**Kick-off: table-top robot that hands out tissues**

Our customer is an events agency that runs promotion stands at trade fairs. Visitors walk past staff with leaflets, but they stop for a robot. The agency wants a small wheeled table-top robot with a tablet for a face, two arms and a festival costume. It notices a visitor, turns to them, takes a tissue from a box and holds it out. The first units go to real stands, and we learn from those.

- Volume: 30 a year.
- Cost: about €4,500 each, built; no more than €3,000 for tooling in all.
- Size: under 800 mm high. The base fits in a 360 mm circle; arms and tissue box may reach past it.
- Mass: one person lifts it onto the table, so 12 kg at most.
- Hands: 50 g each. A tissue is offered at least 200 mm beyond the front of the base.
- It carries a standard tissue box, 228 x 116 x 43 mm, with 5 N allowed for box and extras.
- The agency's app runs on its own 9-inch tablet, 232 x 154 x 8 mm, charged through the right-hand short edge.
- It drives at 0.2 m/s on tables that are up to 2 mm out of flat under the base, and never rolls off an edge.
- The public will touch it. A visitor's 12 N forward pull on a hanging hand breaks nothing. Fingers close with no more than 10 N. A stop button cuts all drives, even with one contact welded.
- Three hours' work per charge. The battery stays under 100 Wh for air travel, and comes out with the robot standing.
- The costume comes off for washing without taking off an arm.
- Dry halls, 5 to 35 °C.

We have an assembly bench and a small workshop. Local suppliers cover machining, castings, sheet metal, moulding, printing, springs, electronics and sewing.

## Design

**What the stand asks of the machine**

Three cases size most of it: a stop at a table edge, an arm held straight out, and a visitor pulling on a hand. I budget 8.5 kg. Adding up the pieces gives about 9.5 kg, or 9.8 kg with tissues, so I calculate with the heavier figures.

**Staying on the table**

1. *Turning.* The two wheels turn the whole robot on the spot. A waist turntable would add an axis, a bearing and a cable twist for the same motion.

2. *Stance.* Stopping at 1.7 m/s² from 0.2 m/s takes 0.2²/(2 x 1.7) = 12 mm. With the centre of mass estimated at 0.23 m, that stop puts 9.5 x 1.7 x 0.23 = 3.7 N m on the robot, which shifts its weight by 3.7/93 = 40 mm. Two wheels and one castor would put a tipping line through the axle, at the middle of the base. Four ball castors carry the robot instead, and should hold 5.4 N m (an estimate) with the arms hanging. Both arms stretched forward take 2 x 0.9 = 1.8 N m of that, and the 3.6 left doesn't hold the stop: missed, until the ballast below makes it up.

3. *Grip.* With four castors, rigid wheels could hang in a hollow. Each 70 mm wheel therefore sits on a swing arm with 3 mm of travel each way. Two springs of 11.5 N act 62 mm from the pivot and the wheel 102 mm from it: 2 x 11.5 x 62/102 = 14 N, or about 16 N with the weight of motor and wheel. The stop needs 9.5 x 1.7 = 16 N from 32 N of wheel load, a friction of 0.5. Each motor gives 8 N x 0.035 m = 0.28 N m, against 0.35 rated.

4. *Edges.* Eight downward sensors lie on a 139 mm radius. For a straight edge at any angle, one passes it at least 13 mm before a wheel or castor does. Three ultrasonic pairs in front find visitors.

5. *Weight low down.* The bottom deck is 3 mm steel, about 1.4 kg; aluminium would give 0.5 kg. The two decks above are aluminium with windows, to save mass higher up.

**Reaching the visitor and the box**

6. *Torso position.* Shoulder to fingertip is 136 + 88 + 50 + 68 = 342 mm. On the axis of the 300 mm drum, the torso would offer a tissue only 192 mm past the base. Moved 30 mm forward, it reaches 222 mm.

7. *Arm axes.* The box rides on a tray in front, its mouth about 240 mm from each shoulder and 128 mm inward. Each arm has pitch, roll, elbow, wrist and gripper. Held straight out:
   - shoulder: 0.45 kg at half reach plus 50 g at the tip, 0.75 + 0.17 = 0.9 N m; servo 1.5 rated, 4.7 peak
   - elbow: about 0.25 kg at 103 mm plus the tissue, 0.35 N m; servo 0.8 rated
   - wrist: the load lies near its axis, under 0.05 N m; 0.3 rated
   - gripper: 5 N x 58 mm = 0.29 N m; held to 0.3

8. *Shoulder bearings.* A sideways pull of 12 N at the finger pads, 332 mm down, puts 4.0 N m across the pitch shaft. I keep that out of the servo: two 6802 bearings 13 mm apart take about 4.0/0.013 = 310 N each, against a static rating near 800 N. One M4 screw holds the arm's fork on the shaft; by friction alone it carries about 3000 N x 0.15 x 6 mm = 2.7 N m, less than the servo's 4.7, so two dowels carry the torque.

**A tablet on a neck**

9. *Tilt.* Only 24 mm lies between torso and head. A 20.5 mm servo on the tilt axis would clear the torso by less than 1 mm. The servo goes into the head, and its 18-tooth brass pinion walks on a toothed sector of the neck, part of a 38-tooth wheel. The tablet brings the head's weight forward: tipped forward 15°, its centre of mass lies about 45 mm ahead of the axis and needs 1.2 x 9.81 x 0.045 = 0.53 N m, against 1.6 rated. At full servo torque the nylon teeth would see 5.3 N m, or 185 N, and about 46 MPa, close to their strength. The controller limits tilt to 2.5 N m, which halves that.

10. *Pan.* This reuses the shoulder's shaft, bearings and housing. Swinging the head takes about 0.1 N m of 0.8 rated.

**Thirty a year on a small tool budget**

11. *Shells.* Moulding tools for head and torso would spend the tool money several times over. They are sintered nylon, painted white. The drum is ABS sheet, rolled hot and open at the back; the lid is vacuum-formed and needs only a routed plug.

12. *Frame.* Brackets are laser-cut and bent aluminium in 1.5, 1.9 and 3 mm. Holes that set bearings or gears are drilled after bending, in jigs. Shafts, housings, pillars and spring posts are turned.

13. *Costume.* Cotton, sewn from flat pieces. The coat is open down the front and goes on from behind; sash and headband close with hook-and-loop tape.

**Power, stop and leads**

- The pack is 12.8 V x 5 Ah = 64 Wh. All drives stalled take an estimated 28 A, against its 30 A fuse.
- Two relays in series feed the drives, and the precharge path has its own contact. The stop button feeds the relay coils through two break contacts in series. With any one contact welded, in relay or button, the drives still go dead; the logic stays on.
- Two 8 V converters feed seven servo branches. Each pitch and roll servo has its own 5 A fuse.
- Leads are clamped on both sides of shoulder, elbow and neck, with a free loop between.

**Bought parts**

Twelve bus servos, two gear motors with encoders, four castors, bearings, pack, converters, sensors, switches and the tablet.

**Order of assembly**

1. Hang both drives on their pivot block; fit them, the castors, sensors and battery strap to the bottom deck.
2. Add pillars, middle deck with its electronics, then top deck with the torso post.
3. Fit the rear frame, drum, lid and waist ring.
4. Build the bearing units on the bench; fit shoulders and neck.
5. Pull and clamp the leads while the torso is open, then close it.
6. Add arms, tray, tilt drive and head.
7. Slide in the battery, test supply and stop, set zeros, then dress it.

For service, the drum springs off to the front once its eight screws are out.

**Check against the brief**

- Height: met, 705 mm at the worst tilt, over the headband.
- Base: met, about 310 mm across over the stop button.
- Mass: met by estimate, 9.8 kg, and 12 kg at most with the changes still to come; to be weighed.
- Payload and reach: met, 50 g and 222 mm with the arm level; the height limit that the hands still need must leave 200 mm.
- Box and 5 N: met; the tray is 230 x 118 mm inside, and the brackets see about 8 MPa at their screw holes, against a yield strength of about 160.
- Tablet: fits, in a 233 x 155 mm pocket with room for an angled charging plug at its right-hand edge. The headband hides the top 9 mm of its screen, so the app must leave that blank.
- Speed: met, 0.2 m/s takes 55 rpm at the wheel, of 82 rated.
- Uneven tables: the wheels keep their grip, with 3 mm of travel; how far the robot rocks on its four rigid castors is to be tested.
- Edges: missed with both arms stretched forward, as the stop can then tip the robot until the ballast is in; otherwise to be tested. The robot can't drive sideways, and ahead an edge 40° askew leaves least: 14 mm square to it, so 14/cos 40° = 18 mm of travel. After the 12 mm stop 6 mm remain, so braking must start within 6/0.2 = 30 ms. If the measured delay is longer, the sensors must move outward, and deck and drum with them; at most 22 mm of reach can go for it.
- 12 N pull: to be tested. The shoulder sees 4.0 of 4.7 N m, but fingers and M2 screws are unproven, as is the wrist's plastic horn, which alone takes 12 x 0.108 = 1.3 N m of bending. The same pull on a hand at shoulder height makes 5.5 N m against about 4.5 held, and tips the robot; with the arm at its limit, 30° higher, it makes 12 x 0.62 = 7.4 N m against about 4.6 held with that arm out, so a raised hand is missed. The robot needs steel ballast low at the back, worked out for both arms stretched forward and within the 2.2 kg that all changes share; the controller must keep the hands below the height that this holds, and the stop then needs more wheel grip.
- Finger force: met at the pads, 5 N, by the controller's limit only; the servo could give 21 N. Missed within 30 mm of the gripper's axis, where 0.3 N m gives more than 10 N. The moving finger needs a clutch that slips between 0.3 and 0.4 N m, and a guard must keep visitors' fingers out of the first 40 mm, where 0.4 N m gives more than 10 N.
- Stop: met by the circuit for any one welded contact, in relay or button, to be tested. A single contact in the button would feed all three relay coils and, once welded, keep the drives live; so the button has two break contacts in series. A link joins one end of each, and the two wires go to the other ends; the button's terminal plan must confirm which tabs these are. The controller can't see one welded contact in the button, so at each service both must be measured singly, from the link, with the button pressed and the panel unplugged.
- Three hours: to be tested; it allows 21 W on average.
- Battery: met, 64 Wh. It comes out with the robot standing, but its plug lies behind the rear panel, so eight screws, not four.
- Costume: met; the hand with its leads, about 60 x 70 mm, slips through the 88 x 90 mm cuff.
- Dry halls: nothing is sealed; temperature to be tested.
- Cost: not costed; suppliers' prices must show the €4,500, and the €3,000 for the lid's plug, jigs and other tooling, before release. Printed shells, sheet brackets and the shared bearing unit serve it.

Some weak spots stay open. No joint has a brake, so the arms sink when power is cut; how hard one lands on a finger at the tray's edge must be measured before release, and the shoulders need dampers if it can hurt. Folded to 120°, the elbow can nip a finger about 40 mm from its axis with 2.5/0.04 = 62 N, so it needs a guard. The controller keeps the head 14 mm off the shoulders and the hands off the body; without power, the head can close that gap. For a robot that the public touches, that is missed and can't stay: the head must sit higher, so that even on its stops, at any pan, it leaves the 25 mm that ISO 13854 gives for fingers. There are 95 mm of height to spare, but tipping and tilt torque must be worked out again. The servo may then fit on the tilt axis after all, so the toothed sector must be weighed against that once more.

**Open points**

- Not yet in the model below: ballast and wheel grip, finger clutch and guard, elbow guard, higher head.
- All four hold up its release, because visitors will touch the robot.

design.py (build123d, millimetres) builds the pieces and their assembly, and ends with product, the parts list, where each made piece names the folder of its shop programs. Its other words: bodies: what moves as one, the first standing still; joins: how the copies of a body hold; joints: a tree, each at 0 in the pose drawn; stops: copies that meet at the end of a range; couples: gears, screws, belts and cables; rolls: how it runs on the floor; springs: their two ends; cables: drawn only; order: each copy with the way it comes from, and how far; show: about six seconds of the product at work; along: threaded on before the wire is fixed; slings: cloth or cord fast to two bodies; bends: pressed aside as the other moves; carries: the load of its use; yearly: how many are made in a year; spec: the ratings, loads, sizes and flows of such a product; drives: what moves each axis; tools: tool points with their payload; tolerances: datums, sizes and fits that matter, by piece. Part 1 of 4:

FILE: design.py
"""Table-top sampling robot with a tablet face: a wheeled drum, a torso with two five-axis arms, a pan and tilt head, a tray and a festival costume.

The robot faces -y; its left arm is at +x. Bodies of one link share a frame, listed under "frames".
"""

import functools
import math

from build123d import *


# ---------------------------------------------------------------- stock and fasteners
FOIL, SHIM, THIN, MEDIUM, THICK = 0.46, 0.91, 1.52, 1.9, 3.04  # stock gauges of sheet
WALL = 2.5  # printed shells
CLOTH = 0.8
CLEAR = {2: 2.4, 3: 3.4, 4: 4.5, 5: 5.5}  # clearance holes by thread
PITCH = {2: 0.4, 2.5: 0.45, 3: 0.5, 4: 0.7, 5: 0.8, 16: 1}
CLINCH = {3: (4.2, 6.3, 1.5), 4: (5.4, 7.9, 2)}  # press nuts: shank, body, height
INSERT = {3: (4, 4), 4: (5, 6)}  # heat-set inserts: hole, length
PILOT = 1.7  # for 2.2 tapping screws in nylon
DOWEL, DOWEL_TIGHT, DOWEL_FREE = 2.5, 2.48, 2.53  # ISO 8734 pins, and the reamed holes that hold and that take them
DOWEL_LONG, DOWEL_HOLE = 10, 8
DOWEL_POSITION = {"bar": 0.02, "sheet": 0.04}  # the zone in which each hole of a pair of dowels lies
COUNTERSINK = 7  # for ISO 10642 M3, whose head then lies just under the face

# ---------------------------------------------------------------- pose
PAN, TILT = 4, 20  # head to the robot's left, and back
ROLL = {1: 36, -1: 24}  # by side: 1 left, -1 right
ELBOW = {1: 12, -1: 20}
GRIP = {1: 16, -1: 8}

# ---------------------------------------------------------------- chassis
CASTOR_BALL, CASTOR_CUP, CASTOR_UP, CASTOR_OUT = 15, 24, 12, 9.5
CASTOR_RIM, CASTOR_T, CASTOR_LIP, CASTOR_PCD = 46, 2, 4.4, 36
CASTOR_SPOT = {-1: (56, -104), 1: (86, 76)}  # a pair in front (-1) and a pair behind: the robot stands on these four
CASTOR_SHIMS = 2  # picked so that the four balls lie in one plane
BOTTOM_Z = CASTOR_OUT + CASTOR_SHIMS * SHIM
PILLAR_L, PILLAR_D, PILLAR_THREAD = 122.5, 12.7, 12
FLOOR_Z = BOTTOM_Z + THICK
MIDDLE_Z = FLOOR_Z + PILLAR_L
TOP_Z = MIDDLE_Z + THICK + PILLAR_L
DECK_TOP = TOP_Z + THICK
BOTTOM_R, DECK_R, TOP_R = 146.5, 120, 130
TORSO_Y = -30  # the torso stands forward of the drum's middle
LOWER_PILLARS = [(side * x, y) for side in (-1, 1) for x, y in ((76, -76), (70, 44))]
UPPER_PILLARS = [(x, TORSO_Y + y) for x in (-55, 55) for y in (-55, 55)]
WHEEL_D, RIM_D, WHEEL_W, TYRE_W, TRACK = 70, 60, 16, 15, 230
HUB_D, HUB_L, RIM_RECESS_D, RIM_RECESS = 18, 8, 50, 9
SET_SCREW_Z = 4
WHEEL_WELL = (30, 64)
MOTOR_X = 92  # the gearbox's front
MOTOR_D, MOTOR_GEARS, MOTOR_CAN, MOTOR_CAN_L, MOTOR_OFF = 37, 24, 34.5, 30.8, 7
MOTOR_SHAFT, MOTOR_FLAT, MOTOR_SHAFT_L, MOTOR_FLAT_L = 6, 5.5, 21, 12
MOTOR_BOSS, MOTOR_BOSS_H, MOTOR_RING, MOTOR_ENCODER = 12, 6, 31, 13
MOTOR_HOLES = [(MOTOR_RING / 2 * math.cos(math.radians(a)), MOTOR_RING / 2 * math.sin(math.radians(a)) - MOTOR_OFF) for a in (30, 150, 210, 330)]
# Each wheel swings on its motor bracket, 3 up and 3 down, and two springs press it on the table with 16 N. The 1.7 m/s2 stop then needs a friction of 0.5,
# and puts 3.7 N m on the robot, which the castors hold against 5.4 N m or more either way.
MOTOR_BRACKET_W, MOTOR_BRACKET_UP = 70, 26
PIVOT_X, PIVOT_Z, PIVOT_PLAY = 13, 32, 0.3
SWING_W, SWING_EAR, SWING_WEB, SWING_WING = 44, 8, (27, 61), 65  # between the bracket's ears, and their radius; from the middle: its channel, and where the spring seats begin
SWING_DROOP, SWING_BUMP = 2.5, 2  # gaps under the bracket's foot and over it
PIVOT_BLOCK, PIVOT_WINDOW, PIVOT_SCREWS = (40, 24), (14, 30), [(x, y) for x in (-PIVOT_X, PIVOT_X) for y in (-14, 14)]
SPRING_X, SPRING_Y = 75, 27
SPRING_D, SPRING_WIRE, SPRING_COILS, SPRING_FREE, SPRING_FITTED = 12, 0.9, 8, 46, 24  # 0.53 N/mm, 11.5 N as fitted
SPRING_STEM, SPRING_GUIDE, SPRING_CAP, SPRING_CAP_T, SPRING_THREAD, SPRING_WAY = 6, 9.5, 14, 2, 8, 7.4  # the post, and its hole in the bracket
SPRING_SEAT = SWING_DROOP + THICK  # above the deck
BATTERY, BATTERY_Y = (101, 70, 90), 91
BATTERY_STRAP_W, BATTERY_FOOT, BATTERY_SCREW_X, BATTERY_LIP = 30, 70, 63, (24, 14)
TERMINAL, TERMINAL_AT = (16, 8, 8), (34, 25)  # on the pack's top, behind the strap
FUSE, FUSE_X, FUSE_LEAD_Z = (34, 13, 20), -2, 5  # the main fuse's holder lies beside it
BATTERY_LEAD, CONVERTER_LEAD, ARM_LEAD, HAND_LEAD, TABLET_LEAD = 4.8, 3.6, 3.4, 2.8, 3  # over the insulation
GUARD, GUARD_WALL, GUARD_EYE_X, GUARD_SCREWS = (92, 14, 3), 2, 38, [(-20, 101), (20, 101)]  # on the middle deck's rear edge
FOAM, FOAM_FITTED = 3, 2
EDGE_R, EDGE_BODY, EDGE_NOSE, EDGE_LUG = 139, (14, 12, 8), (10, 6), 14
EDGES = [(19, -1), (60, 1), (90, -1), (143, -1)]  # each side's edge sensors: degrees from the front, and the way that the lug points
BOARD, BOARD_Y, BOARD_T, STANDOFF_L = (94, 190), 12, 1.6, 12
BOARD_HOLES = [(x, y) for x in (-42, 42) for y in (-88, 0, 88)]
XT30_PITCH, XT60_PITCH = 5, 7.2
BOARD_PLUGS = {"battery": (-1, 88), "panel": (11.5, 69), "tablet": (41.5, 72),
               "left feed": (31, 10), "left rail": (28, -2), "right feed": (-31, 10), "right rail": (-28, -2),
               "left pitch": (17, -14), "left roll": (17, -25), "left elbow": (17, -36), "neck": (17, -47), "right pitch": (-17, -14), "right roll": (-17, -25), "right elbow": (-17, -36),
               "left motor": (24, -78), "right motor": (-24, -78), "left edges": (28, -89), "right edges": (-28, -89), "sonar 1": (-13, -89), "sonar 2": (0, -89), "sonar 3": (13, -89)}
SERVO_SUPPLY, SERVO_SUPPLY_AT, SUPPLY_EARS = (50, 44, 26), (82, -30), 56
GROMMET, GROMMET_PANEL = (15, 20, 25, 2), 3  # bore, hole, flange and its thickness; the panel that it takes
DECK_WAY, DECK_BACK = (18, -102), 110  # the middle deck's cable ways, and its rear edge, round which the battery's lead goes
MIDDLE_WINDOWS = [(0, y, 64, 72) for y in (-32, 56)]  # middle and size
TOP_WINDOWS = [(-90, 0, 42, 110), (90, 0, 42, 110), (0, 88, 100, 44)]
LOOM_WAY = (15, 26)  # from the torso's axis

# ---------------------------------------------------------------- drum
DRUM_D, DRUM_WALL, SKIRT_Z = 300, 3, 10
DRUM_IN = DRUM_D / 2 - DRUM_WALL
LID_T, LID_H, LID_EDGE, LID_DRAFT, LID_HOLE = 2.5, 16, 9, 3, 90
LID_TOP = DECK_TOP + LID_T
DRUM_H = LID_TOP - LID_H - 0.5 - SKIRT_Z  # a seam of 0.5 under the lid
DRUM_TOP = SKIRT_Z + DRUM_H
SONAR_Z, SONAR_ANGLES = 42, (-45, 0, 45)
SONAR_PITCH, SONAR_CAN, SONAR_CAN_L, SONAR_HOLE = 26, 16, 12, 16.5
SONAR_BOARD, SONAR_R = (45, 20, 1.6), 132.5  # the board's front, from the drum's axis; the cans end inside the wall
SONAR_SCREWS = [(-20.5, -8), (20.5, 8)]
HOLDER_W, HOLDER_TOP, HOLDER_SCREWS = 52, 56, [(-10, -139), (10, -139)]
LUG_W, LUG_H, LUG_R, LUG_SCREW_R, LUG_ANGLES, LUG_KEY = 22, 24, 134, 139, (-115, 115), (8, 3)
GUIDE_ANGLES, GUIDE_SCREW_R, GUIDE_SEAT = (-135, -45, 45, 135), 122, 5.5
DRUM_END, DRUM_SCREW_ANGLE, DRUM_SCREW_Z = 155, 151.5, (30, 132, 234)  # degrees from the front: the drum is open at the back
PANEL_W, PANEL_Y, PANEL_SEAT, OPENING_W, JAMB_X = 123, 128, 7, 104, 78
DOOR_Z, PANEL_Z, PANEL_LAP = (15, 138), (139, 246), 6  # lower and upper edges, and how far they lap the rails
DOOR_SCREWS, PANEL_SCREWS = ([(x, z) for x in (-57, 57) for z in (low + 10, high - 10)] for low, high in (DOOR_Z, PANEL_Z))
JAMB_FEET, JAMB_FOOT = [(-63, 116), (63, 116)], (14, 12)
STOP_X, SWITCH_X, SOCKET_X, CONTROLS_Z = 22, -10, -33, 216
SWITCH_CUT = (12.9, 19.2)
RING_D, RING_H, RING_EDGE = 200, 22, 5  # no wider than the printer takes
RING_TOP = LID_TOP + RING_H
TRAY_BRACKET_X = 32
RING_FRONT_SCREWS = [(x, y) for x in (-TRAY_BRACKET_X, TRAY_BRACKET_X) for y in (-88, -72)]
RING_REAR_SCREWS, RING_SUNK = [(-40, 78), (40, 78)], 2.5

# ---------------------------------------------------------------- servos
SLIM_W, SLIM_L, SLIM_H, SLIM_HORN, SLIM_HORN_D = 20.5, 41, 28.5, 4, 20
SLIM_FACE, SLIM_TIP = SLIM_H / 2, SLIM_H / 2 + SLIM_HORN
SLIM_HOLES = [(x, y) for x in (-7, 7) for y in (-20, -27.5)]
HAND_W, HAND_L, HAND_NOSE, HAND_FACE, HAND_TIP, HAND_HORN_D = 32, 50, 11.5, 16, 20, 22
HAND_SIDE_HOLES = [(x, y) for x in (-13.5, 13.5) for y in (-8, -16, -24, -32)]
HAND_FOOT_HOLES = [(-8, -36), (8, -36)]
HORN_SCREWS, HORN_DOWELS, HAND_HORN_SCREWS = ([(pcd / 2 * math.cos(math.radians(a)), pcd / 2 * math.sin(math.radians(a))) for a in angles] for pcd, angles in ((14, range(0, 360, 90)), (10, (45, 225)), (16, range(45, 360, 90))))
SERVO_THREAD, IDLER_THREAD = 3.5, 6
PLUG, POWER_PLUG = (7, 5, 6), (10, 5, 6)  # three-pin plugs of the hand servos and of the slim ones
SOCKET_DEEP, SLIM_SOCKET_Z, HAND_SOCKET = 2, 5, (4.5, -26.5)

# ---------------------------------------------------------------- torso frame
POST, POST_L, POST_CORE = (40, 20), 144, 4.2  # slot 6 profile
POST_SCREWS, POST_THREAD = [(-10, 0), (10, 0)], 16
BEAM_Z = DECK_TOP + POST_L
SHOULDER_X, SHOULDER_Z, SHOULDER_REACH = 128, 455, 24
BEARING, BEARING_GRIP, BEARING_BOND, BEARING_Z = (15, 24, 5), 0.01, 0.02, (4, 17)  # two 6802: how tight they sit, the play of the bonded seat, their places
HOUSING_D, HOUSING_L, HOUSING_BORE, HOUSING_PCD, HOUSING_HOLE = 37.5, BEARING_Z[1] + BEARING[2], 21.6, 31, 3.8
HOUSING_SCREWS = [(-HOUSING_PCD / 2, 0), (0, HOUSING_PCD / 2), (HOUSING_PCD / 2, 0)]
SHAFT_HEAD, SHAFT_THREAD, SHAFT_DOWELS = 17.5, 10.5, [(-5, 0), (5, 0)]
SHAFT_FROM, SHAFT_TO = 1.5, 26  # from the face that carries the housing; the shaft ends half a millimetre short of the horn
DOWELS_OUT = (3.5, 2.8, 3)  # from the shaft's inner end, from its outer end (they stay under the M4 screw's head), and from the pinion or the fork's cheek
CIRCLIP, CIRCLIP_LUG = (14.3, 1.1, 1, 2.2), (3.6, 3.4, 3.3, 1.7)  # DIN 471 15 x 1: groove, its width, thickness, back; lugs: height, width, gap, hole
BEAM_X = SHOULDER_X - SHOULDER_REACH - SHAFT_TO  # outside of the beam's ends
BEAM_W, BEAM_LIP, BEAM_LIP_L = 42, 14, 124
BEAM_LIP_Y = BEAM_W / 2 + 3 * THICK  # outside
ARM_CLAMP_X, NECK_CLAMP_X, BEAM_CLAMP_Z = 52, -16, BEAM_Z - 10  # lead clamps on the rear lip
NECK_FOOT_Z, NECK_Z = 479.5, 497
BRIDGE_Z = NECK_FOOT_Z - SHAFT_TO
BRIDGE_W, BRIDGE_FOOT, BRIDGE_Y = 48, 42, (-21, 33)
BRIDGE_SCREWS = [(x, y) for x in (-37, 37) for y in (-12, 12)]

# ---------------------------------------------------------------- torso shell: height, half width, half depth
TORSO = [(RING_TOP, 75, 60), (340, 75, 60), (400, 81, 60), (440, 85, 58), (462, 85, 52), (476, 83, 42), (483, 77, 32), (486, 66, 24)]
TORSO_FULL, TORSO_TOP = 3.5, TORSO[-1][0]
TORSO_SCREW_Z, TORSO_BOSS, TORSO_FLOOR = (325, 384), 13, 4
TOP_SCREW, STOP_EDGE = (31, 15), 4  # four small screws beside the neck; the metal round their threads
NECK_HOLE, NECK_WAY = 31, (30, 25)
ARM_WAY = (86, 29, 412)  # the outside of the flat seat for an arm's grommet

# ---------------------------------------------------------------- neck and head, about the tilt axis
LUG = (24, 20)
LUG_BORE, NECK_BOLT = 9, 4
LUG_FOOT = NECK_FOOT_Z + THICK - NECK_Z
NECK_PLATE_D, NECK_PLATE_SCREWS = 30, [(x, y) for x in (-8, 8) for y in (-6, 6)]
NECK_BUSH, NECK_BUSH_GRIP, NECK_SLEEVE = (6, 8, 6, 12, 1), 0.03, 5.97  # flanged bush: bore, outside, length, flange and its thickness
TILT_LIMITS = {0: (-15, 22), 10: (-15, 18), 20: (-15, 15), 30: (-12, 12), 45: (-10, 10), 60: (-9, 9)}  # forward and back, by the pan to either side: the head stays 14 off the shoulders
TILT_RANGE, TILT_SPARE = TILT_LIMITS[0], 1  # the buffers lie so much beyond
TONGUE_R, BUFFER = 21, (6, 9, 2)
PAN_STOP, NOSE = 63, (9, 22.5)  # the neck plate's nose (width, reach) meets a stop at this angle
CLEVIS_W, CLEVIS_DEEP, CLEVIS_EYE, CLEVIS_GAP, CLEVIS_WEB_Z = 33, 34, 9, 0.3, 10.5
MODULE, SECTOR_TEETH, PINION_TEETH, BACKLASH = 1.5, 38, 18, 0.15
GEAR_CENTRES = MODULE * (SECTOR_TEETH + PINION_TEETH) / 2
SECTOR_X, SECTOR_CUT, SECTOR_SLOT = (5, 12), (-1, 5), 50  # across the lug; first and last gap
PINION_W, PINION_L, PINION_HUB = 8, 17, 19
TILT_SERVO_X, TILT_TAB, TILT_PIN_PLAY = 26, (34, 37), 0.1  # the tab's width, and its height over the pinion's axis
TILT_PIN_OFF = DOWEL / 2 + TILT_PIN_PLAY
TILT_PINS = [(-SLIM_W / 2 - TILT_PIN_OFF, 7), (SLIM_W / 2 + TILT_PIN_OFF, 7), (7, SLIM_W / 2 - SLIM_L - TILT_PIN_OFF)]  # beside the servo's nose and behind its tail
FLANGE_X, FLANGE_Y, FLANGE_Z = -28, 35, (16, 22)
FLANGE_SCREWS = [(x, y) for x in (-22, 8) for y in (-29.5, 29.5)]
NECK_CABLE_WAY, WAY_RIM, WAY_H = (-7.5, 23, 16, 8), 1.2, 16  # middle and size; a rim leads the cables through the head frame and past the gears
WAY_POST = (7, 10)  # behind the rim, for the leads' clamp: thickness, and height over the rim
HEAD_FLOOR = 13
HEAD = [(-64, 280, 195, 20), (2, 278, 190, 22), (66, 276, 162, 26)]  # y, width, top, corner radius
HEAD_BACK_EDGE, HEAD_SEAM, HEAD_RIM = 10, 44, 4.3
FACE_Y, FACE_T = -62, 2
FACE_Z = (HEAD_FLOOR + HEAD[0][2]) / 2
FACE_WINDOW = (218, 144)
FACE_SCREWS = [(x, FACE_Z + z) for x in (-128, 128) for z in (-76, 76)]
TABLET, TABLET_Z, SCREEN = (232, 154, 8), 97, (189, 134)
TABLET_PAD, TABLET_PADS = (30, 10), [(x, y) for x in (-88, 88) for y in (-71, 71)]
TABLET_KEY_Y = 63  # its power key, on the right edge
TABLET_BACK = FACE_Y + FACE_T + TABLET[2]
FRAME_Y, FRAME_W, FRAME_TOP, FRAME_FOOT_X = -42, 142, 112, (-56, 19)
FRAME_SCREWS = [(x, z) for x in (-64, 64) for z in (44, 104)]
COVER_SCREWS = [(x, z) for x in (-130, 130) for z in (44, 130)]
COVER_HOLE = 3.8  # wide, as cover and shell are printed apart

# ---------------------------------------------------------------- arms
UPPER_ARM, FOREARM, PALM, FINGER = 136, 88, 50, 68
FORK_W, FORK_ROOT, FORK_PLAY = 22, 16, 0.5
BUSH_D, BUSH_L, BUSH_FLANGE, BUSH_FLANGE_T = 8, 4, 12, 1.5
LINK_WEB, LINK_TOE, LINK_END = 14, 11, 15  # upper arm channel
ARM_SHIM, HAND_SHIM, HAND_PITCH = (19, 12.5), (21, 5), 8  # channels are wider than their servos by a shim, which is picked to suit
WRIST_SEAT = FOREARM - HAND_FACE - HAND_TIP
WRIST_SCREWS = [(x, y) for x, y in HAND_SIDE_HOLES if y in (-8, -32)]
PALM_W, PALM_DROP = 26, 18
FINGER_CHEEK, FINGER_WALL, FINGER_W = 3, 2.5, 38
FIXED_FINGER = [(10.5, 28), (19, 28), (25, -10), (25, -48), (18, -FINGER), (14, -FINGER), (14, -48), (17, -36), (12, -14), (12, 10), (10.5, 12)]
MOVING_FINGER = [(-12, 0), (-11, -20), (-2, -50), (6, -FINGER), (10, -FINGER), (10, -48), (2, -30), (11, -5)]
FINGER_SCREWS = [(x, y) for x, y in HAND_SIDE_HOLES if x < 0 and y in (-16, -24)]
PAD, PAD_Z = (30, 18, 2), -58
CLAMP, CLAMP_OFF, CLAMP_SQUEEZE = (15, 6, 4), 4.2, 0.85  # a lead lies on each side of the screw, in a groove of so much of its thickness
UPPER_GUIDE_Z, FORE_GUIDE_Z, LEAD_SLOT = (-42, -94), -28, (10, 36)

# ---------------------------------------------------------------- tray
BOX, BOX_MOUTH = (228, 116, 43), (164, 76, 0.6)
TRAY, TRAY_H, TRAY_SLOPE = (233, 121), 33, 5
TRAY_BEND_Y, TRAY_Y = -138, -50  # the brackets' bend; the tray's middle from it
TRAY_RIBS, TRAY_GROOVE = range(7, 30, 4), (1.6, 0.3)  # heights of the fine lines along its front; their width and depth
TRAY_BRACKET_W, TRAY_BRACKET_L = 24, 96
TRAY_STUDS = [(x, y) for x in (-TRAY_BRACKET_X, TRAY_BRACKET_X) for y in (-36, 30)]
STRAP_W, STRAP_T, STRAP_X, SLIDE, SLIDE_Y = 28, 1.2, 97, (34, 16, 5), 36
TISSUE = [(-82, 8, 2, 0), (-60, 24, 7, -3), (-25, 31, 9, 2), (10, 30, 12, 4), (40, 25, 15, 10), (58, 17, 26, 18), (72, 13, 28, 20), (82, 7, 8, 16)]  # x, half depth, height, y

# ---------------------------------------------------------------- costume: height, half width, half depth of the body inside it
SEAM_ALLOWANCE = 10  # on each edge of a seam
HOOK_TAPE, BAND_LAP = (50, 20, 1.6), 60  # the ends of sash and headband lap by so much, with hook-and-loop tape between them
HEM_Z, WAIST_Z, SASH_Z, SASH_R = 297, 326, (315, 339), 54
COAT = [(272, 118, 84), (301, 98, 70), (314, 88, 63), (354, 88, 63), (390, 96, 65), (425, 118, 65), (453, 138, 60), (472, 140, 47), (481, 120, 37), (484.5, 82, 30), (487.5, 44, 27), (489, 28, 22)]
COAT_FULL, COAT_NECK_Z, ARMHOLE_X, LAPEL_X = 2.8, 487.5, 96, 40
COLLAR_W, COLLAR_X, COLLAR_LEAN = 42, 1, 12  # COLLAR_X: its inner edge at the waist
NAPE_W, NAPE_Z = 156, (453, 488.5)
KNOT = [(-4, 17, 335), (8, 15, 334), (24, 8, 330), (35, 11, 329), (46, 8, 330), (70, 11, 333), (104, 13, 337)]  # x, half height, middle
SLEEVE, SLEEVE_R, SLEEVE_FULL = (90, 92), 34, 2.35
SLEEVE_AT, SLEEVE_SET = (150, 390), 32  # the middle of the shoulder seam, and the angle at which both sleeves are sewn in
SLEEVE_LEAN = {1: 39, -1: 25}
SLEEVE_L, SLEEVE_LAP, CUFF, SEAM_TAPE = 123, 10, 12, 10  # from the seam to the end, and on over the sleeve's head; what shows of the cuff; the tape's width
SHOULDER_LINE, UNDERARM_LINE = [(123, 483), (146, 475), (166, 448)], [(98.5, 390), (101.5, 387), (105, 383)]
BAND_W, BAND_FRONT_Z, BAND_SLOPE, BAND_HEM = 42, 155, 20, 7

UP, DOWN, FRONT, BACK, LEFT, RIGHT = (0, 0, 1), (0, 0, -1), (0, -1, 0), (0, 1, 0), (1, 0, 0), (-1, 0, 0)
ON, UNDER = (Align.CENTER, Align.CENTER, Align.MIN), (Align.CENTER, Align.CENTER, Align.MAX)
SIDES = {1: "left", -1: "right"}


# ================================================================ modelling aids
def facing(way, *points):
    """Places at these points whose z points that way."""
    return [Plane(point, z_dir=way).location for point in points]


def level(z, spots, way=UP):
    return facing(way, *((x, y, z) for x, y in spots))


def upright(y, spots, way):
    return facing(way, *((x, y, z) for x, z in spots))


def bore(places, d, depth):
    """Holes that go in at these places."""
    with Locations(*places):
        Cylinder(d / 2, depth, align=UNDER, mode=Mode.SUBTRACT)


def reamed_bore(places, d, depth):
    """Blind reamed holes; the drill goes half a millimetre further, and ends in its point."""
    r, end = round(d - 0.2, 1) / 2, depth + 0.5
    bore(places, d, depth)
    bore(places, 2 * r, end)
    with Locations(*(place * Pos(Z=-end) for place in places)):
        Cone(0, r, 0.6 * r, align=UNDER, mode=Mode.SUBTRACT)


def boss(places, d, height):
    """Round bosses whose tops lie at these places."""
    with Locations(*places):
        Cylinder(d / 2, height, align=UNDER)


def block(xs, ys, zs, mode=Mode.ADD):
    """A block between two limits on each axis."""
    with Locations((sum(xs) / 2, sum(ys) / 2, sum(zs) / 2)):
        Box(*(abs(b - a) for a, b in (xs, ys, zs)), mode=mode)


def both(size):
    return -size / 2, size / 2


def pair(x, y):
    """A spot on the right and its twin on the left."""
    return [(-x, y), (x, y)]


def circles(spots, d):
    """Holes in the open sketch."""
    with Locations(*spots):
        Circle(d / 2, mode=Mode.SUBTRACT)


def round_drum(r, angle):
    """The point at r from the drum's axis, that many degrees to the left of the front."""
    return r * math.sin(math.radians(angle)), -r * math.cos(math.radians(angle))


def bent(plane, points, t, radius=None):
    """The section of a sheet whose middle runs through these points; its inside radius is its thickness, if no other is given."""
    with BuildSketch(plane) as section:
        with BuildLine(mode=Mode.PRIVATE) as middle:
            FilletPolyline(*points, radius=(radius or t) + t / 2)
        a, b = (middle.wire().offset_2d(t / 2, side=side, closed=False) for side in (Side.LEFT, Side.RIGHT))
        ends = [Edge.make_line(p, min((b @ 0, b @ 1), key=lambda q: (q - p).length)) for p in (a @ 0, a @ 1)]
        add(Face(Wire([*a.edges(), *b.edges(), *ends])))
    return section.sketch


def outline(plane, points, radius=0):
    with BuildSketch(plane) as sketch:
        Polygon(*points, align=None)
        if radius:
            fillet(sketch.vertices(), radius)
    return sketch.sketch


def plate(plane, width, height, radius, middle=(0, 0)):
    with BuildSketch(plane) as sketch:
        with Locations(middle):
            RectangleRounded(width, height, radius)
    return sketch.sketch


def eased(rows, count):
    """Rows at even steps, on curves that pass through the given ones and never overshoot them."""
    steps = [math.dist(a, b) for a, b in zip(rows, rows[1:])]
    rates = [[(v - u) / h for u, v in zip(a, b)] for a, b, h in zip(rows, rows[1:], steps)]
    slopes = [rates[0], *([2 * p * q / (p + q) if p * q > 0 else 0 for p, q in zip(a, b)] for a, b in zip(rates, rates[1:])), rates[-1]]
    out = []
    for i in range(count):
        s, k = i * sum(steps) / (count - 1), 0
        while k < len(steps) - 1 and s > steps[k]:
            s, k = s - steps[k], k + 1
        t, h = s / steps[k], steps[k]
        out.append([(1 + 2 * t) * (1 - t) ** 2 * a + t * (1 - t) ** 2 * h * p + t * t * (3 - 2 * t) * b + t * t * (t - 1) * h * q for a, b, p, q in zip(rows[k], rows[k + 1], slopes[k], slopes[k + 1])])
    return out


def oval(a, b, full, degrees):
    """A point of an oval of half sizes a and b; full: 2 an ellipse, 4 nearly square."""
    c, s = math.cos(math.radians(degrees)), math.sin(math.radians(degrees))
    r = (abs(c) ** full + abs(s) ** full) ** (-1 / full)
    return a * r * c, b * r * s


def skin(sections):
    """The smooth solid through closed sections, each a list of points."""
    return Solid.make_loft([Wire([Edge.make_spline(points, periodic=True, parameters=list(range(len(points) + 1)))]) for points in sections])


@functools.cache
def trunk(rows, full, grow=0):
    """An upright body through rows of height, half width and half depth, grown outward by so much."""
    rows, sections = eased(rows, 24), []
    for k, (z, a, b) in enumerate(rows):
        (z0, a0, b0), (z1, a1, b1) = rows[max(k - 1, 0)], rows[min(k + 1, len(rows) - 1)]
        wide, deep = math.atan2(a0 - a1, z1 - z0), math.atan2(b0 - b1, z1 - z0)
        lift = grow * math.sin(max(wide, deep, key=abs))
        a, b = (size + (grow - lift * math.sin(lean)) / math.cos(lean) for size, lean in ((a, wide), (b, deep)))
        sections.append([Vector(*oval(a, b, full, t), z + lift) for t in range(80, 440, 10)])
    return skin(sections)


def drape(pad, xs, zs):
    """Cloth stretched over the front of a pad and cut to these limits."""
    side = max(pad.faces(), key=lambda face: face.area)
    layer = max((Solid.thicken(side, way * CLOTH) for way in (1, -1)), key=lambda s: s.bounding_box().size.Y)
    with BuildPart() as cloth:
        add(layer)
        block(xs, (-150, 0), zs, Mode.INTERSECT)
    return cloth.part


def wrap(section, top, bottom):
    """Cloth wound round an upright section, between two planes whose normals point into it."""
    walls = [Face.extrude(edge.moved(Pos(Z=-400)), (0, 0, 800)).split(top).split(bottom) for edge in section.edges()]
    return max((Solid.thicken(Shell(walls), way * CLOTH) for way in (1, -1)), key=lambda s: s.volume)


def tooth_gap(teeth):
    """The gap between two involute teeth, about +x."""
    r = MODULE * teeth / 2
    base, root, tip = r * math.cos(math.radians(20)), r - 1.25 * MODULE, r + MODULE + 0.3
    involute = lambda radius: math.tan(a := math.acos(base / radius)) - a
    half = lambda radius: math.pi / 2 / teeth + BACKLASH / 2 / r - involute(r) + involute(max(radius, base))
    point = lambda radius, side: (radius * math.cos(half(radius)), side * radius * math.sin(half(radius)))
    start = max(base, root)
    with BuildSketch() as gap:
        with BuildLine():
            for side in (1, -1):
                Spline([point(start + (tip - start) * (k / 5) ** 1.5, side) for k in range(6)])
                if start > root:
                    Line(point(root, side), point(start, side))
            ThreePointArc(point(root, 1), (root, 0), point(root, -1))
            Line(point(tip, 1), point(tip, -1))
        make_face()
    return gap.sketch


def turned(points, mode=Mode.ADD):
    """Revolves a half section of radius and height about z."""
    revolve(outline(Plane.XZ, points), Axis.Z, mode=mode)


# ================================================================ costume, about the torso's axis
def coat_pad(layers=0):
    """The body that the coat lies on, with so many layers of cloth on it."""
    return trunk(tuple(COAT), COAT_FULL, layers * CLOTH)


def coat_panel(layers, xs, zs, lean=0):
    """The front of the next layer of cloth, cut to these limits; lean turns the pad about y first."""
    with BuildPart() as panel:
        block(xs, (-150, 0), zs)
        add(coat_pad(layers + 1).rotate(Axis.Y, lean), mode=Mode.INTERSECT)
        add(coat_pad(layers).rotate(Axis.Y, lean), mode=Mode.SUBTRACT)
    return panel.part


@functools.cache
def make_coat_front_left():
    return coat_panel(0, (LAPEL_X, ARMHOLE_X), (WAIST_Z, 500))


def make_coat_front_right():
    return mirror(make_coat_front_left(), Plane.YZ)


def make_coat_back():
    return coat_panel(0, both(2 * ARMHOLE_X), (WAIST_Z, COAT_NECK_Z))


def make_coat_skirt():
    """The back below the waist."""
    return coat_panel(0, both(300), (HEM_Z, WAIST_Z))


@functools.cache
def make_coat_skirt_left():
    """The coat is open down the front, from the neck to the hem."""
    return coat_panel(0, (LAPEL_X, 150), (HEM_Z, WAIST_Z))


def make_coat_skirt_right():
    return mirror(make_coat_skirt_left(), Plane.YZ)


@functools.cache
def make_collar_left():
    """Drawn upright; it leans outward by COLLAR_LEAN when worn."""
    foot = Vector(COLLAR_X, 0, WAIST_Z + 5).rotate(Axis.Y, -COLLAR_LEAN)
    return coat_panel(1, (foot.X, foot.X + COLLAR_W), (foot.Z, 520), -COLLAR_LEAN)


def make_collar_right():
    return mirror(make_collar_left(), Plane.YZ)


@functools.cache
def make_collar_end_left():
    """The collar runs on under the sash to the hem."""
    return coat_panel(1, (COLLAR_X, COLLAR_X + COLLAR_W), (HEM_Z, WAIST_Z - 4))


def make_collar_end_right():
    return mirror(make_collar_end_left(), Plane.YZ)


def make_collar_back():
    return coat_panel(1, both(NAPE_W), NAPE_Z)


def make_sash():
    """One flat band round the waist, over the collars; its ends lap in front, under the knot."""
    _, a, b = COAT[2]
    x, front, back = a + CLOTH, -b - 2 * CLOTH, b + CLOTH
    over = front - CLOTH - HOOK_TAPE[2]
    with BuildLine() as section:
        FilletPolyline((-BAND_LAP / 2, front), (x, front), (x, back), (-x, back), (-x, over), (BAND_LAP / 2, over), radius=SASH_R)
    return wrap(section.wire(), Plane.XY.offset(SASH_Z[1]).reverse(), Plane.XY.offset(SASH_Z[0]))


def knot_pad():
    return skin([[Vector(0, *oval(min(half, 9), half, 2.2, t)) + (x, 0, z) for t in range(0, 360, 30)] for x, half, z in eased(KNOT, 20)])


def make_sash_knot():
    """A ready-made knot, sewn on the sash's outer end."""
    return drape(knot_pad(), (KNOT[0][0] + 4, KNOT[-1][0] - 4), (300, 380))


def sleeve_frame(side):
    """The middle of the shoulder seam, with z up the sleeve and x away from the body."""
    return Rot(0, 0, 90 - side * 90) * Pos(SLEEVE_AT[0], 0, SLEEVE_AT[1]) * Rot(0, -SLEEVE_LEAN[side], 0)


def on_sleeve(degrees, grow):
    """The point of a sleeve's section in this direction, grown outward by so much."""
    way, r = Vector(1, 0).rotate(Axis.Z, degrees), SLEEVE_R + grow
    a, b = (size / 2 - SLEEVE_R for size in SLEEVE)
    reach = 0
    while (gap := r - math.hypot(max(reach * abs(way.X) - a, 0), max(reach * abs(way.Y) - b, 0))) > 1e-6:
        reach += gap
    return reach * way.X, reach * way.Y


def shoulder_seam():
    """The plane in which a sleeve is sewn to its head; its normal points up the sleeve."""
    return Plane(Pos(SLEEVE_AT[0], 0, SLEEVE_AT[1]) * Rot(0, -SLEEVE_SET, 0))


@functools.cache
def shoulder_pad():
    """The body that a sleeve's head is shaped over: it turns about the armpit from the armhole to the seam, with soft folds between. Drawn at +x."""
    rows = eased(COAT, 1500)
    inside = [row for row in rows if row[1] > ARMHOLE_X and row[0] > WAIST_Z]
    low, high = inside[0][0], inside[-1][0]
    grow, room = -2 * CLOTH, 2.3  # inside sleeve and tape; and room at each side for the sleeve to swing
    half = SLEEVE[0] / 2 + grow
    armhole, seam = [], []  # across from 0 at the armpit to 1, and in depth
    for t in range(150, 391, 10):
        across, deep = oval(1, 1, SLEEVE_FULL, t)
        z, a, b = min(inside, key=lambda row: abs(row[0] - low - (high - low) * (1 + across) / 2))
        armhole.append(((1 + across) / 2, math.copysign(b * (1 - (ARMHOLE_X / a) ** COAT_FULL) ** (1 / COAT_FULL), deep) * (abs(deep) > 1e-6)))
        across, deep = on_sleeve(t, grow)
        seam.append(((1 + across / half) / 2, deep))
    mouth = lambda down: [size for way in (-1, 1) for spot in [shoulder_seam().from_local_coords((way * (half - room - down / 20), 0, -down))] for size in (spot.X, spot.Z)]
    ribs = [(ARMHOLE_X - 4, low + 4, ARMHOLE_X - 20, high, 0), (ARMHOLE_X, low, ARMHOLE_X, high, 0)]  # x and z at the armpit and outside, share of the turn
    ribs += [(*under, *over, k / len(SHOULDER_LINE)) for k, (under, over) in enumerate(zip(UNDERARM_LINE, SHOULDER_LINE), 1)] + [(*mouth(down), 1) for down in (-12, 52)]
    fold = lambda u, share: 1 + 0.05 * math.sin(math.pi * share) ** 2 * u * math.sin(4 * math.pi * share + 2 * u)
    blend = lambda share: [(u0 + (u1 - u0) * share, y0 + (y1 - y0) * share) for (u0, y0), (u1, y1) in zip(armhole, seam)]
    sections = [[Vector(x0 + (x1 - x0) * u, y * fold(u, share), z0 + (z1 - z0) * u) for u, y in blend(share)] for x0, z0, x1, z1, share in eased(ribs, 20)]
    return Solid.make_loft([Wire([Edge.make_spline(points, parameters=list(range(len(points)))), Edge.make_line(points[-1], points[0])]) for points in sections])


@functools.cache
def make_sleeve_head():
    """The front of the left shoulder, and the back of the right one. It is trimmed square, and its corner lies inside the sleeve as the seam's allowance."""
    inner, outer = (shoulder_seam().from_local_coords((x, 0)) for x in both(SLEEVE[0]))
    return drape(shoulder_pad(), (ARMHOLE_X, outer.X), (inner.Z, 500))


def make_sleeve_head_mirrored():
    return mirror(make_sleeve_head(), Plane.YZ)


def sleeve_section(grow, first, last):
    """Once round the arm, so far outside the sleeve. It starts and ends under the arm, each end so far out towards the body and along y."""
    x, y = (size / 2 + grow for size in SLEEVE)
    with BuildLine() as section:
        FilletPolyline((-x - first[0], first[1]), (-x - first[0], -y), (x, -y), (x, y), (-x - last[0], y), (-x - last[0], last[1]), radius=SLEEVE_R + grow)
    return section.wire()


def sleeve_ring(section, top, bottom):
    return wrap(section, Plane.XY.offset(top).reverse(), Plane.XY.offset(bottom))


LAYER = CLOTH + 0.1  # from one end of a lapped seam to the other


def make_sleeve():
    """A tube of cloth along z, the same on both arms. Its edges lap under the arm by two allowances; its top laps the sleeve's head, and its end the cuff."""
    return sleeve_ring(sleeve_section(0, (LAYER, SEAM_ALLOWANCE), (0, -SEAM_ALLOWANCE)), SLEEVE_LAP, CUFF - SLEEVE_L)


def make_seam_tape():
    """Stays the sleeve's top edge on the inside; it is stitched along its length, and its ends only meet."""
    return sleeve_ring(sleeve_section(-CLOTH, (0, -SEAM_ALLOWANCE - 0.2), (0, -SEAM_ALLOWANCE)), SLEEVE_LAP, SLEEVE_LAP - SEAM_TAPE)


def make_cuff():
    """Cut with the selvedge at its free edge. It runs an allowance up inside the sleeve, and its ends lap by two."""
    return sleeve_ring(sleeve_section(-CLOTH, (0, SEAM_ALLOWANCE), (-LAYER, -SEAM_ALLOWANCE)), CUFF + SEAM_ALLOWANCE - SLEEVE_L, -SLEEVE_L)


def round_head(width, lift=0):
    """A strip wound round the head, sloping to the back, so far off the shell."""
    front, back, wide, narrow = HEAD[0][0] - lift, HEAD[-1][0] + lift, HEAD[0][1] / 2 + lift, HEAD[-1][1] / 2 + lift
    over = back + CLOTH + HOOK_TAPE[2]
    with BuildLine() as section:
        FilletPolyline((-BAND_LAP / 2, back), (narrow, back), (wide, front), (-wide, front), (-narrow, over), (BAND_LAP / 2, over), radius=[r + lift for r in (HEAD_BACK_EDGE, 1.5, 1.5, HEAD_BACK_EDGE)])
    square = Vector(0, math.sin(math.radians(BAND_SLOPE)), math.cos(math.radians(BAND_SLOPE)))
    return wrap(section.wire(), Plane((0, HEAD[0][0], BAND_FRONT_Z + width), z_dir=-square), Plane((0, HEAD[0][0], BAND_FRONT_Z), z_dir=square))


def make_headband():
    """Its ends lap at the back, where hook-and-loop tape closes it"""
    return round_head(BAND_W)


def make_headband_hem():
    """Binds the headband's lower edge."""
    return round_head(BAND_HEM, CLOTH)


# ================================================================ drum
def make_drum():
    """A wrap that is open at the back, so that it springs to the decks and needs no seam. Two notches set its height and its turn."""
    with BuildPart() as drum:
        with BuildSketch(Plane.XY.offset(SKIRT_Z)):
            Circle(DRUM_D / 2)
            Circle(DRUM_IN, mode=Mode.SUBTRACT)
            Polygon((0, 0), round_drum(DRUM_D, DRUM_END), round_drum(DRUM_D, -DRUM_END), align=None, mode=Mode.SUBTRACT)  # for the panel frame
        extrude(amount=DRUM_H)
        bore(sonar_holes(), SONAR_HOLE, 3 * DRUM_WALL)
        bore(on_drum(DRUM_D / 2 + 1, LUG_SCREWS + JAMB_SCREWS), CLEAR[3], 2 * DRUM_WALL)
        with Locations(*on_drum(DRUM_D / 2, [(angle, SKIRT_Z) for angle in LUG_ANGLES])):
            Box(LUG_KEY[0] + 0.4, 2 * (FLOOR_Z + LUG_KEY[1] - SKIRT_Z), 4 * DRUM_WALL, mode=Mode.SUBTRACT)
    return drum.part


def on_drum(r, spots):
    """Places that face outward at r from the drum's axis, by angle and height."""
    return [Rot(Z=angle) * Pos(0, -r, z) * Rot(X=90) for angle, z in spots]


LUG_SCREWS = [(angle, DRUM_SCREW_Z[0]) for angle in LUG_ANGLES]
JAMB_SCREWS = [(side * DRUM_SCREW_ANGLE, z) for side in SIDES for z in DRUM_SCREW_Z]


def sonar_holes():
    return [Rot(Z=angle) * place for angle in SONAR_ANGLES for place in upright(-DRUM_D / 2, [(x, SONAR_Z) for x in both(SONAR_PITCH)], FRONT)]


def lid_form(inset):
    """The lid's outside, or with inset its inside; the rim lies on z = 0."""
    r, h = DRUM_D / 2 - inset, LID_H - inset
    with BuildPart() as form:
        Cone(r, r - h * math.tan(math.radians(LID_DRAFT)), h, align=ON)
        fillet(form.edges().group_by(Axis.Z)[-1], LID_EDGE - inset)
    return form.part


def lid_holes():
    """The holes that the waist ring hides: diameter and spots."""
    return [(LID_HOLE, [(0, TORSO_Y)]), (10, UPPER_PILLARS), (5, [(x, TORSO_Y + y) for x, y in RING_FRONT_SCREWS + RING_REAR_SCREWS])]


def make_lid():
    with BuildPart() as lid:
        add(lid_form(0))
        add(lid_form(LID_T), mode=Mode.SUBTRACT)
        for d, spots in lid_holes():
            bore(level(LID_H, spots), d, LID_T)
    return lid.part


def make_waist_ring():
    """The torso's foot; a rim on it locates the two shells."""
    _, a, b = TORSO[0]
    with BuildPart() as ring:
        Cylinder(RING_D / 2, RING_H, align=ON)
        fillet(ring.edges().group_by(Axis.Z)[-1], RING_EDGE)
        Cylinder(RING_D / 2 - WALL, RING_H - 3, align=ON, mode=Mode.SUBTRACT)
        boss(level(RING_H - 1, RING_FRONT_SCREWS + RING_REAR_SCREWS), 11, RING_H - 1)
        for inset, z, height, mode in ((WALL + 0.3, RING_H - 1, 6, Mode.ADD), (2 * WALL + 0.3, 0, 2 * RING_H, Mode.SUBTRACT)):
            with BuildSketch(Plane.XY.offset(z)):
                with BuildLine():
                    Spline([oval(a - inset, b - inset, TORSO_FULL, t) for t in range(0, 360, 10)], periodic=True)
                make_face()
            extrude(amount=height, mode=mode)
        bore(level(RING_H, RING_FRONT_SCREWS + RING_REAR_SCREWS), CLEAR[4], RING_H)
        bore(level(RING_H, RING_REAR_SCREWS), 8.4, RING_SUNK)
    return ring.part


# ================================================================ torso
def top_screws(half):
    """In the roof of the front (-1) or back (1) shell."""
    return pair(TOP_SCREW[0], half * TOP_SCREW[1])


def arm_ways():
    return [place for side in SIDES for place in facing((side, 0, 0), (side * ARM_WAY[0], *ARM_WAY[1:]))]


@functools.cache
def torso_shell():
    """Both halves in one, with the openings for neck, shoulders and arm leads."""
    with BuildPart() as shell:
        add(trunk(tuple(TORSO), TORSO_FULL))
        boss(arm_ways(), GROMMET[2] + 1 + 2 * WALL, 22)
        add(trunk(((RING_TOP - 2, *TORSO[0][1:]), *TORSO[1:]), TORSO_FULL, -WALL), mode=Mode.SUBTRACT)
        bore(level(TORSO_TOP + 1, [(0, 0)]), NECK_HOLE, 10)
        extrude(plate(Plane.XY.offset(TORSO_TOP + 1), *NECK_WAY, 6, (0, NECK_WAY[1] / 2 + 1)), -10, mode=Mode.SUBTRACT)
        for side in SIDES:
            bore(facing((side, 0, 0), (side * 90, 0, SHOULDER_Z)), HOUSING_D + 1, 20)
        bore(arm_ways(), GROMMET[1], GROMMET_PANEL)
        bore([place * Pos(Z=-GROMMET_PANEL) for place in arm_ways()], GROMMET[2] + 1, 22)
        bore(level(TORSO_TOP + 1, top_screws(-1) + top_screws(1)), CLEAR[2], 10)
    return shell.part


def torso_bosses(side):
    """Two pillars from the front (-1) or back (1) wall to the post."""
    with BuildPart() as bosses:
        boss(upright(side * POST[1] / 2, [(0, z) for z in TORSO_SCREW_Z], (0, -side, 0)), TORSO_BOSS, TORSO[0][2] - POST[1] / 2 - 1)
    return bosses.part


def make_torso_front():
    with BuildPart() as front:
        add(torso_shell())
        block(both(300), (0, 100), (0, 600), Mode.SUBTRACT)
        add(torso_bosses(-1))
        bore(upright(-POST[1] / 2, [(0, z) for z in TORSO_SCREW_Z], BACK), INSERT[4][0], 9)
    return front.part


def make_torso_back():
    spots = [(0, z) for z in TORSO_SCREW_Z]
    with BuildPart() as back:
        add(torso_shell())
        block(both(300), (-100, 0), (0, 600), Mode.SUBTRACT)
        add(torso_bosses(1))
        bore(upright(POST[1] / 2, spots, FRONT), CLEAR[4], TORSO_FLOOR)
        bore(upright(POST[1] / 2 + TORSO_FLOOR, spots, FRONT), 8.4, 60)
    return back.part


STOP_SCREWS = [(TOP_SCREW[0], y) for y in both(2 * TOP_SCREW[1])]


def make_neck_stop():
    """One lies under the roof on each side: it ties the two shells together, and its lobe ends the pan."""
    near, far = (Vector(NOSE[0] / 2, -reach).rotate(Axis.Z, PAN_STOP) for reach in (NECK_HOLE / 2 + 0.5, NOSE[1] + 2))
    x, end = TOP_SCREW[0], -TOP_SCREW[1] - STOP_EDGE
    half = [(near.X, near.Y), (far.X, far.Y), (x - STOP_EDGE, far.Y - 4), (x - STOP_EDGE, end), (x + STOP_EDGE, end)]
    with BuildPart() as stop:
        extrude(outline(Plane.XY, half + [(x, -y) for x, y in reversed(half)], 1), THICK)
        bore(level(THICK, STOP_SCREWS), 2, THICK)  # tapped M2
    return stop.part


# ================================================================ neck, about the tilt axis
def neck_eyes(width):
    """Both ends of the tilt axis, so far apart."""
    return facing(RIGHT, (-width / 2, 0, 0)) + facing(LEFT, (width / 2, 0, 0))


def tongue():
    """Tapers from the lug's round, so that at each end of the tilt a flank lies flat on its buffer."""
    forward, back = TILT_RANGE[0] - TILT_SPARE, TILT_RANGE[1] + TILT_SPARE
    r = LUG[1] / 2
    corners = [Vector(y, z).rotate(Axis.Z, -tilt) for y, z, tilt in ((r, 0, forward), (r, math.sqrt(TONGUE_R ** 2 - r ** 2), forward), (-r, math.sqrt(TONGUE_R ** 2 - r ** 2), back), (-r, 0, back))]
    return outline(Plane.YZ.offset(-LUG[0] / 2), [(corner.X, corner.Y) for corner in corners])

def make_neck_lug():
    """Stands on the neck plate, whose screws go into four inserts. A toothed sector reaches up into the head on one side, and on the other a tongue that meets the tilt's buffers."""
    step, r = 360 / SECTOR_TEETH, MODULE * SECTOR_TEETH / 2
    gaps = [90 - TILT + step * k for k in range(SECTOR_CUT[0], SECTOR_CUT[1] + 1)]
    polar = lambda radius, angle: (radius * math.cos(math.radians(angle)), radius * math.sin(math.radians(angle)))
    with BuildPart() as lug:
        extrude(plate(Plane.XY, *LUG, 2), LUG_FOOT)
        Cylinder(LUG[1] / 2, LUG[0], rotation=(0, 90, 0))
        with BuildSketch(Plane.YZ.offset(SECTOR_X[0])):
            with BuildLine():
                rim = ThreePointArc(polar(r + MODULE, gaps[0]), (0, r + MODULE), polar(r + MODULE, gaps[-1]))
                Polyline(rim @ 1, polar(r - 4, gaps[-1]), (-6.5, 18.5), (-8, 0), (8, 0), (6.5, 18.5), polar(r - 4, gaps[0]), rim @ 0)
            make_face()
            for angle in gaps:
                add(tooth_gap(SECTOR_TEETH), rotation=angle, mode=Mode.SUBTRACT)
        extrude(amount=SECTOR_X[1] - SECTOR_X[0])
        extrude(tongue(), BUFFER[0])
        bore(level(LUG_FOOT, [(0, 0)], DOWN), LUG_BORE, 40)  # the pan shaft's screw passes, and bears on the plate
        bore(level(LUG_FOOT, NECK_PLATE_SCREWS, DOWN), INSERT[3][0], 6.5)
        bore(neck_eyes(LUG[0]), NECK_BUSH[1] - NECK_BUSH_GRIP, LUG[0] / 2)
        bore(neck_eyes(LUG[0]), NECK_BUSH[3] + 0.6, NECK_BUSH[4])
    return lug.part


def make_neck_plate():
    """The lug's steel foot. It is dowelled and clamped to the pan shaft, and bears on the lug's inserts, so that no screw's pull passes through nylon. Its nose ends the pan."""
    with BuildPart() as foot:
        with BuildSketch() as flat:
            Circle(NECK_PLATE_D / 2)
            Rectangle(*NOSE, align=(Align.CENTER, Align.MAX))
            fillet(flat.vertices().filter_by(lambda corner: corner.Y < -1), 0.8)
            circles([(0, 0)], CLEAR[4])
            circles(SHAFT_DOWELS, DOWEL_FREE)
            circles(NECK_PLATE_SCREWS, CLEAR[3])
        extrude(amount=THICK)
        with Locations(*NECK_PLATE_SCREWS):
            Cone(COUNTERSINK / 2, 0.5, COUNTERSINK / 2 - 0.5, align=ON, mode=Mode.SUBTRACT)
    return foot.part


def make_neck_sleeve():
    """The tilt's journal: a push fit in the clevis, and free in the lug's bushes. The bolt clamps it end to end, so the nut can't pinch the lug."""
    with BuildPart() as sleeve:
        Cylinder(NECK_SLEEVE / 2, CLEVIS_W, align=ON)
        chamfer(sleeve.edges().filter_by(GeomType.CIRCLE).sort_by(Axis.Z)[0], 0.3)
        bore(level(CLEVIS_W, [(0, 0)]), NECK_BOLT + 0.2, CLEVIS_W)
    return sleeve.part


def make_tilt_buffer():
    """Catches the head when the power goes."""
    with BuildPart() as buffer:
        extrude(plate(Plane.XY, *BUFFER[:2], 0.5), BUFFER[2])
    return buffer.part


def cable_way(z, grow=0):
    x, y, wide, deep = NECK_CABLE_WAY
    return plate(Plane.XY.offset(z), wide + 2 * grow, deep + 2 * grow, 3 + grow, (x, y))


def flange_ways(z, depth, grow=0):
    """The ways for the sector and the cables through the clevis and the head frame, from z downward."""
    extrude(plate(Plane.XY.offset(z), SECTOR_X[1] - SECTOR_X[0] + 1.4, SECTOR_SLOT, 1, (sum(SECTOR_X) / 2 - 0.3, 0)), -depth, mode=Mode.SUBTRACT)
    extrude(cable_way(z, grow), -depth, mode=Mode.SUBTRACT)


WAY_CLAMP = (NECK_CABLE_WAY[0], NECK_CABLE_WAY[1] + NECK_CABLE_WAY[3] / 2, FLANGE_Z[1] + WAY_H + WAY_POST[1] / 2)


def make_neck_clevis():
    """The fork under the head; its flange lies inside the head."""
    with BuildPart() as clevis:
        with BuildSketch(Plane.YZ):
            Circle(CLEVIS_EYE)
            Polygon((-CLEVIS_EYE, 0), (CLEVIS_EYE, 0), (CLEVIS_DEEP / 2, CLEVIS_WEB_Z), (CLEVIS_DEEP / 2, FLANGE_Z[1]), (-CLEVIS_DEEP / 2, FLANGE_Z[1]), (-CLEVIS_DEEP / 2, CLEVIS_WEB_Z), align=None)
        extrude(amount=CLEVIS_W / 2, both=True)
        block(both(LUG[0] + 2 * CLEVIS_GAP), both(60), (-20, CLEVIS_WEB_Z), Mode.SUBTRACT)
        extrude(plate(Plane.XY.offset(FLANGE_Z[0]), CLEVIS_W / 2 - FLANGE_X, 2 * FLANGE_Y, 4, ((CLEVIS_W / 2 + FLANGE_X) / 2, 0)), FLANGE_Z[1] - FLANGE_Z[0])
        extrude(cable_way(FLANGE_Z[1], WAY_RIM), WAY_H)
        x, y, z = WAY_CLAMP
        block([x + edge for edge in both(CLAMP[0])], (y, y + WAY_POST[0]), (FLANGE_Z[1], z + WAY_POST[1] / 2))
        bore(upright(y, [(x, z)], FRONT), PILOT, WAY_POST[0])
        flange_ways(FLANGE_Z[1] + WAY_H, FLANGE_Z[1] + WAY_H - FLANGE_Z[0])
        block((SECTOR_X[0] - 1, SECTOR_X[1] + CLEVIS_GAP), both(CLEVIS_DEEP - 3), (0, FLANGE_Z[0]), Mode.SUBTRACT)
        block((SECTOR_X[0] - 1, SECTOR_X[1] + CLEVIS_GAP), both(SECTOR_SLOT), (HEAD_FLOOR, FLANGE_Z[0]), Mode.SUBTRACT)
        block((-LUG[0] / 2 - CLEVIS_GAP, BUFFER[0] - LUG[0] / 2 + 1), both(LUG[1] + 2 * BUFFER[2]), (0, FLANGE_Z[1]), Mode.SUBTRACT)  # for the tongue and its buffers
        bore(level(FLANGE_Z[1], FLANGE_SCREWS), INSERT[3][0], 6)
        bore(neck_eyes(CLEVIS_W), NECK_SLEEVE, CLEVIS_W / 2)
    return clevis.part


def make_tilt_pinion():
    """Dowelled and screwed to the tilt servo's horn at z = 0."""
    tip = MODULE * (PINION_TEETH / 2 + 1)
    with BuildPart() as pinion:
        Cylinder(PINION_HUB / 2, PINION_L, align=ON)
        with BuildSketch(Plane.XY.offset(PINION_L)):
            Circle(tip)
            with PolarLocations(0, PINION_TEETH):
                add(tooth_gap(PINION_TEETH), mode=Mode.SUBTRACT)
        extrude(amount=-PINION_W)
        bore(level(PINION_L, HORN_SCREWS), 2.2, PINION_L)
        reamed_bore(level(0, HORN_DOWELS, DOWN), DOWEL_TIGHT, DOWEL_HOLE)
    return pinion.part


# ================================================================ head, about the tilt axis
@functools.cache
def head_form(inset):
    """The head's outside, or with inset the room in it."""
    with BuildPart() as form:
        loft([plate(Plane.XZ.offset(-y), width - 2 * inset, top - HEAD_FLOOR - 2 * inset, r - inset, (0, (top + HEAD_FLOOR) / 2)) for y, width, top, r in (*HEAD[:-1], (HEAD[-1][0] - inset, *HEAD[-1][1:]))])
        fillet(form.faces().sort_by(Axis.Y)[-1].edges(), HEAD_BACK_EDGE - inset)
        if not inset:
            fillet(form.faces().sort_by(Axis.Y)[0].edges(), 1.5)
    return form.part


def face_outline(y, play=0):
    _, width, top, r = HEAD[0]
    inset = HEAD_RIM - play
    return plate(Plane.XZ.offset(-y), width - 2 * inset, top - HEAD_FLOOR - 2 * inset, r - inset, (0, FACE_Z))


def make_head_shell():
    seat, floor = FACE_Y + FACE_T, TABLET_BACK + FOAM_FITTED
    with BuildPart() as room:
        add(head_form(WALL))
        block(both(300), (-100, seat + WALL), (0, 220), Mode.SUBTRACT)
        block(both(TABLET[0] + 1 + 2 * WALL), (-100, floor + WALL), (0, TABLET_Z + TABLET[1] / 2 + 0.5 + WALL), Mode.SUBTRACT)
    with BuildPart() as shell:
        add(head_form(0))
        add(room.part, mode=Mode.SUBTRACT)
        block(both(300), (HEAD_SEAM, 100), (0, 220), Mode.SUBTRACT)
        extrude(face_outline(seat, 0.3), 10, mode=Mode.SUBTRACT)
        # the tablet's pocket, with room for an angled plug
        extrude(plate(Plane.XZ.offset(-floor), TABLET[0] + 1, TABLET[1] + 1, 8, (0, TABLET_Z)), 20, mode=Mode.SUBTRACT)
        block((TABLET[0] / 2 - 2, TABLET[0] / 2 + 13), (seat - 1, floor + 6), (TABLET_Z - 9, TABLET_Z + 9), Mode.SUBTRACT)
        bore(facing(RIGHT, (-HEAD[0][1] / 2, TABLET_BACK - TABLET[2] / 2 + 0.5, TABLET_Z + TABLET_KEY_Y)), 2.5, 26)  # a pin reaches the power key, under the headband
        for x, z, wide, high in (*((x, z, 36, 58) for x in (-88, 88) for z in (60, 134)), (0, 142, 104, 42), (0, 74, 64, 44)):
            extrude(plate(Plane.XZ.offset(-floor), wide, high, 6, (x, z)), -WALL - 1, mode=Mode.SUBTRACT)
        boss(upright(seat + 9, FACE_SCREWS, BACK), 9, 8)
        bore(upright(seat, FACE_SCREWS, FRONT), INSERT[3][0], 7)
        boss(upright(FRAME_Y, FRAME_SCREWS, BACK), 9, FRAME_Y - floor - 1)
        bore(upright(FRAME_Y, FRAME_SCREWS, BACK), INSERT[3][0], 6)
        for x, z in COVER_SCREWS:
            block((x - math.copysign(5, x), x + math.copysign(7.5, x)), (HEAD_SEAM - 10, HEAD_SEAM), (z - 5, z + 5))
        bore(upright(HEAD_SEAM, COVER_SCREWS, BACK), INSERT[3][0], 7)
        block(both(CLEVIS_W + 0.6), (-CLEVIS_DEEP / 2 - 0.3, HEAD_SEAM), (0, FLANGE_Z[0]), Mode.SUBTRACT)  # the shell slides onto the clevis from the front
        block((SECTOR_X[0] - 1, SECTOR_X[1] + 1), both(SECTOR_SLOT), (HEAD_FLOOR + 1.2, FLANGE_Z[0]), Mode.SUBTRACT)  # room for the sector
    return shell.part
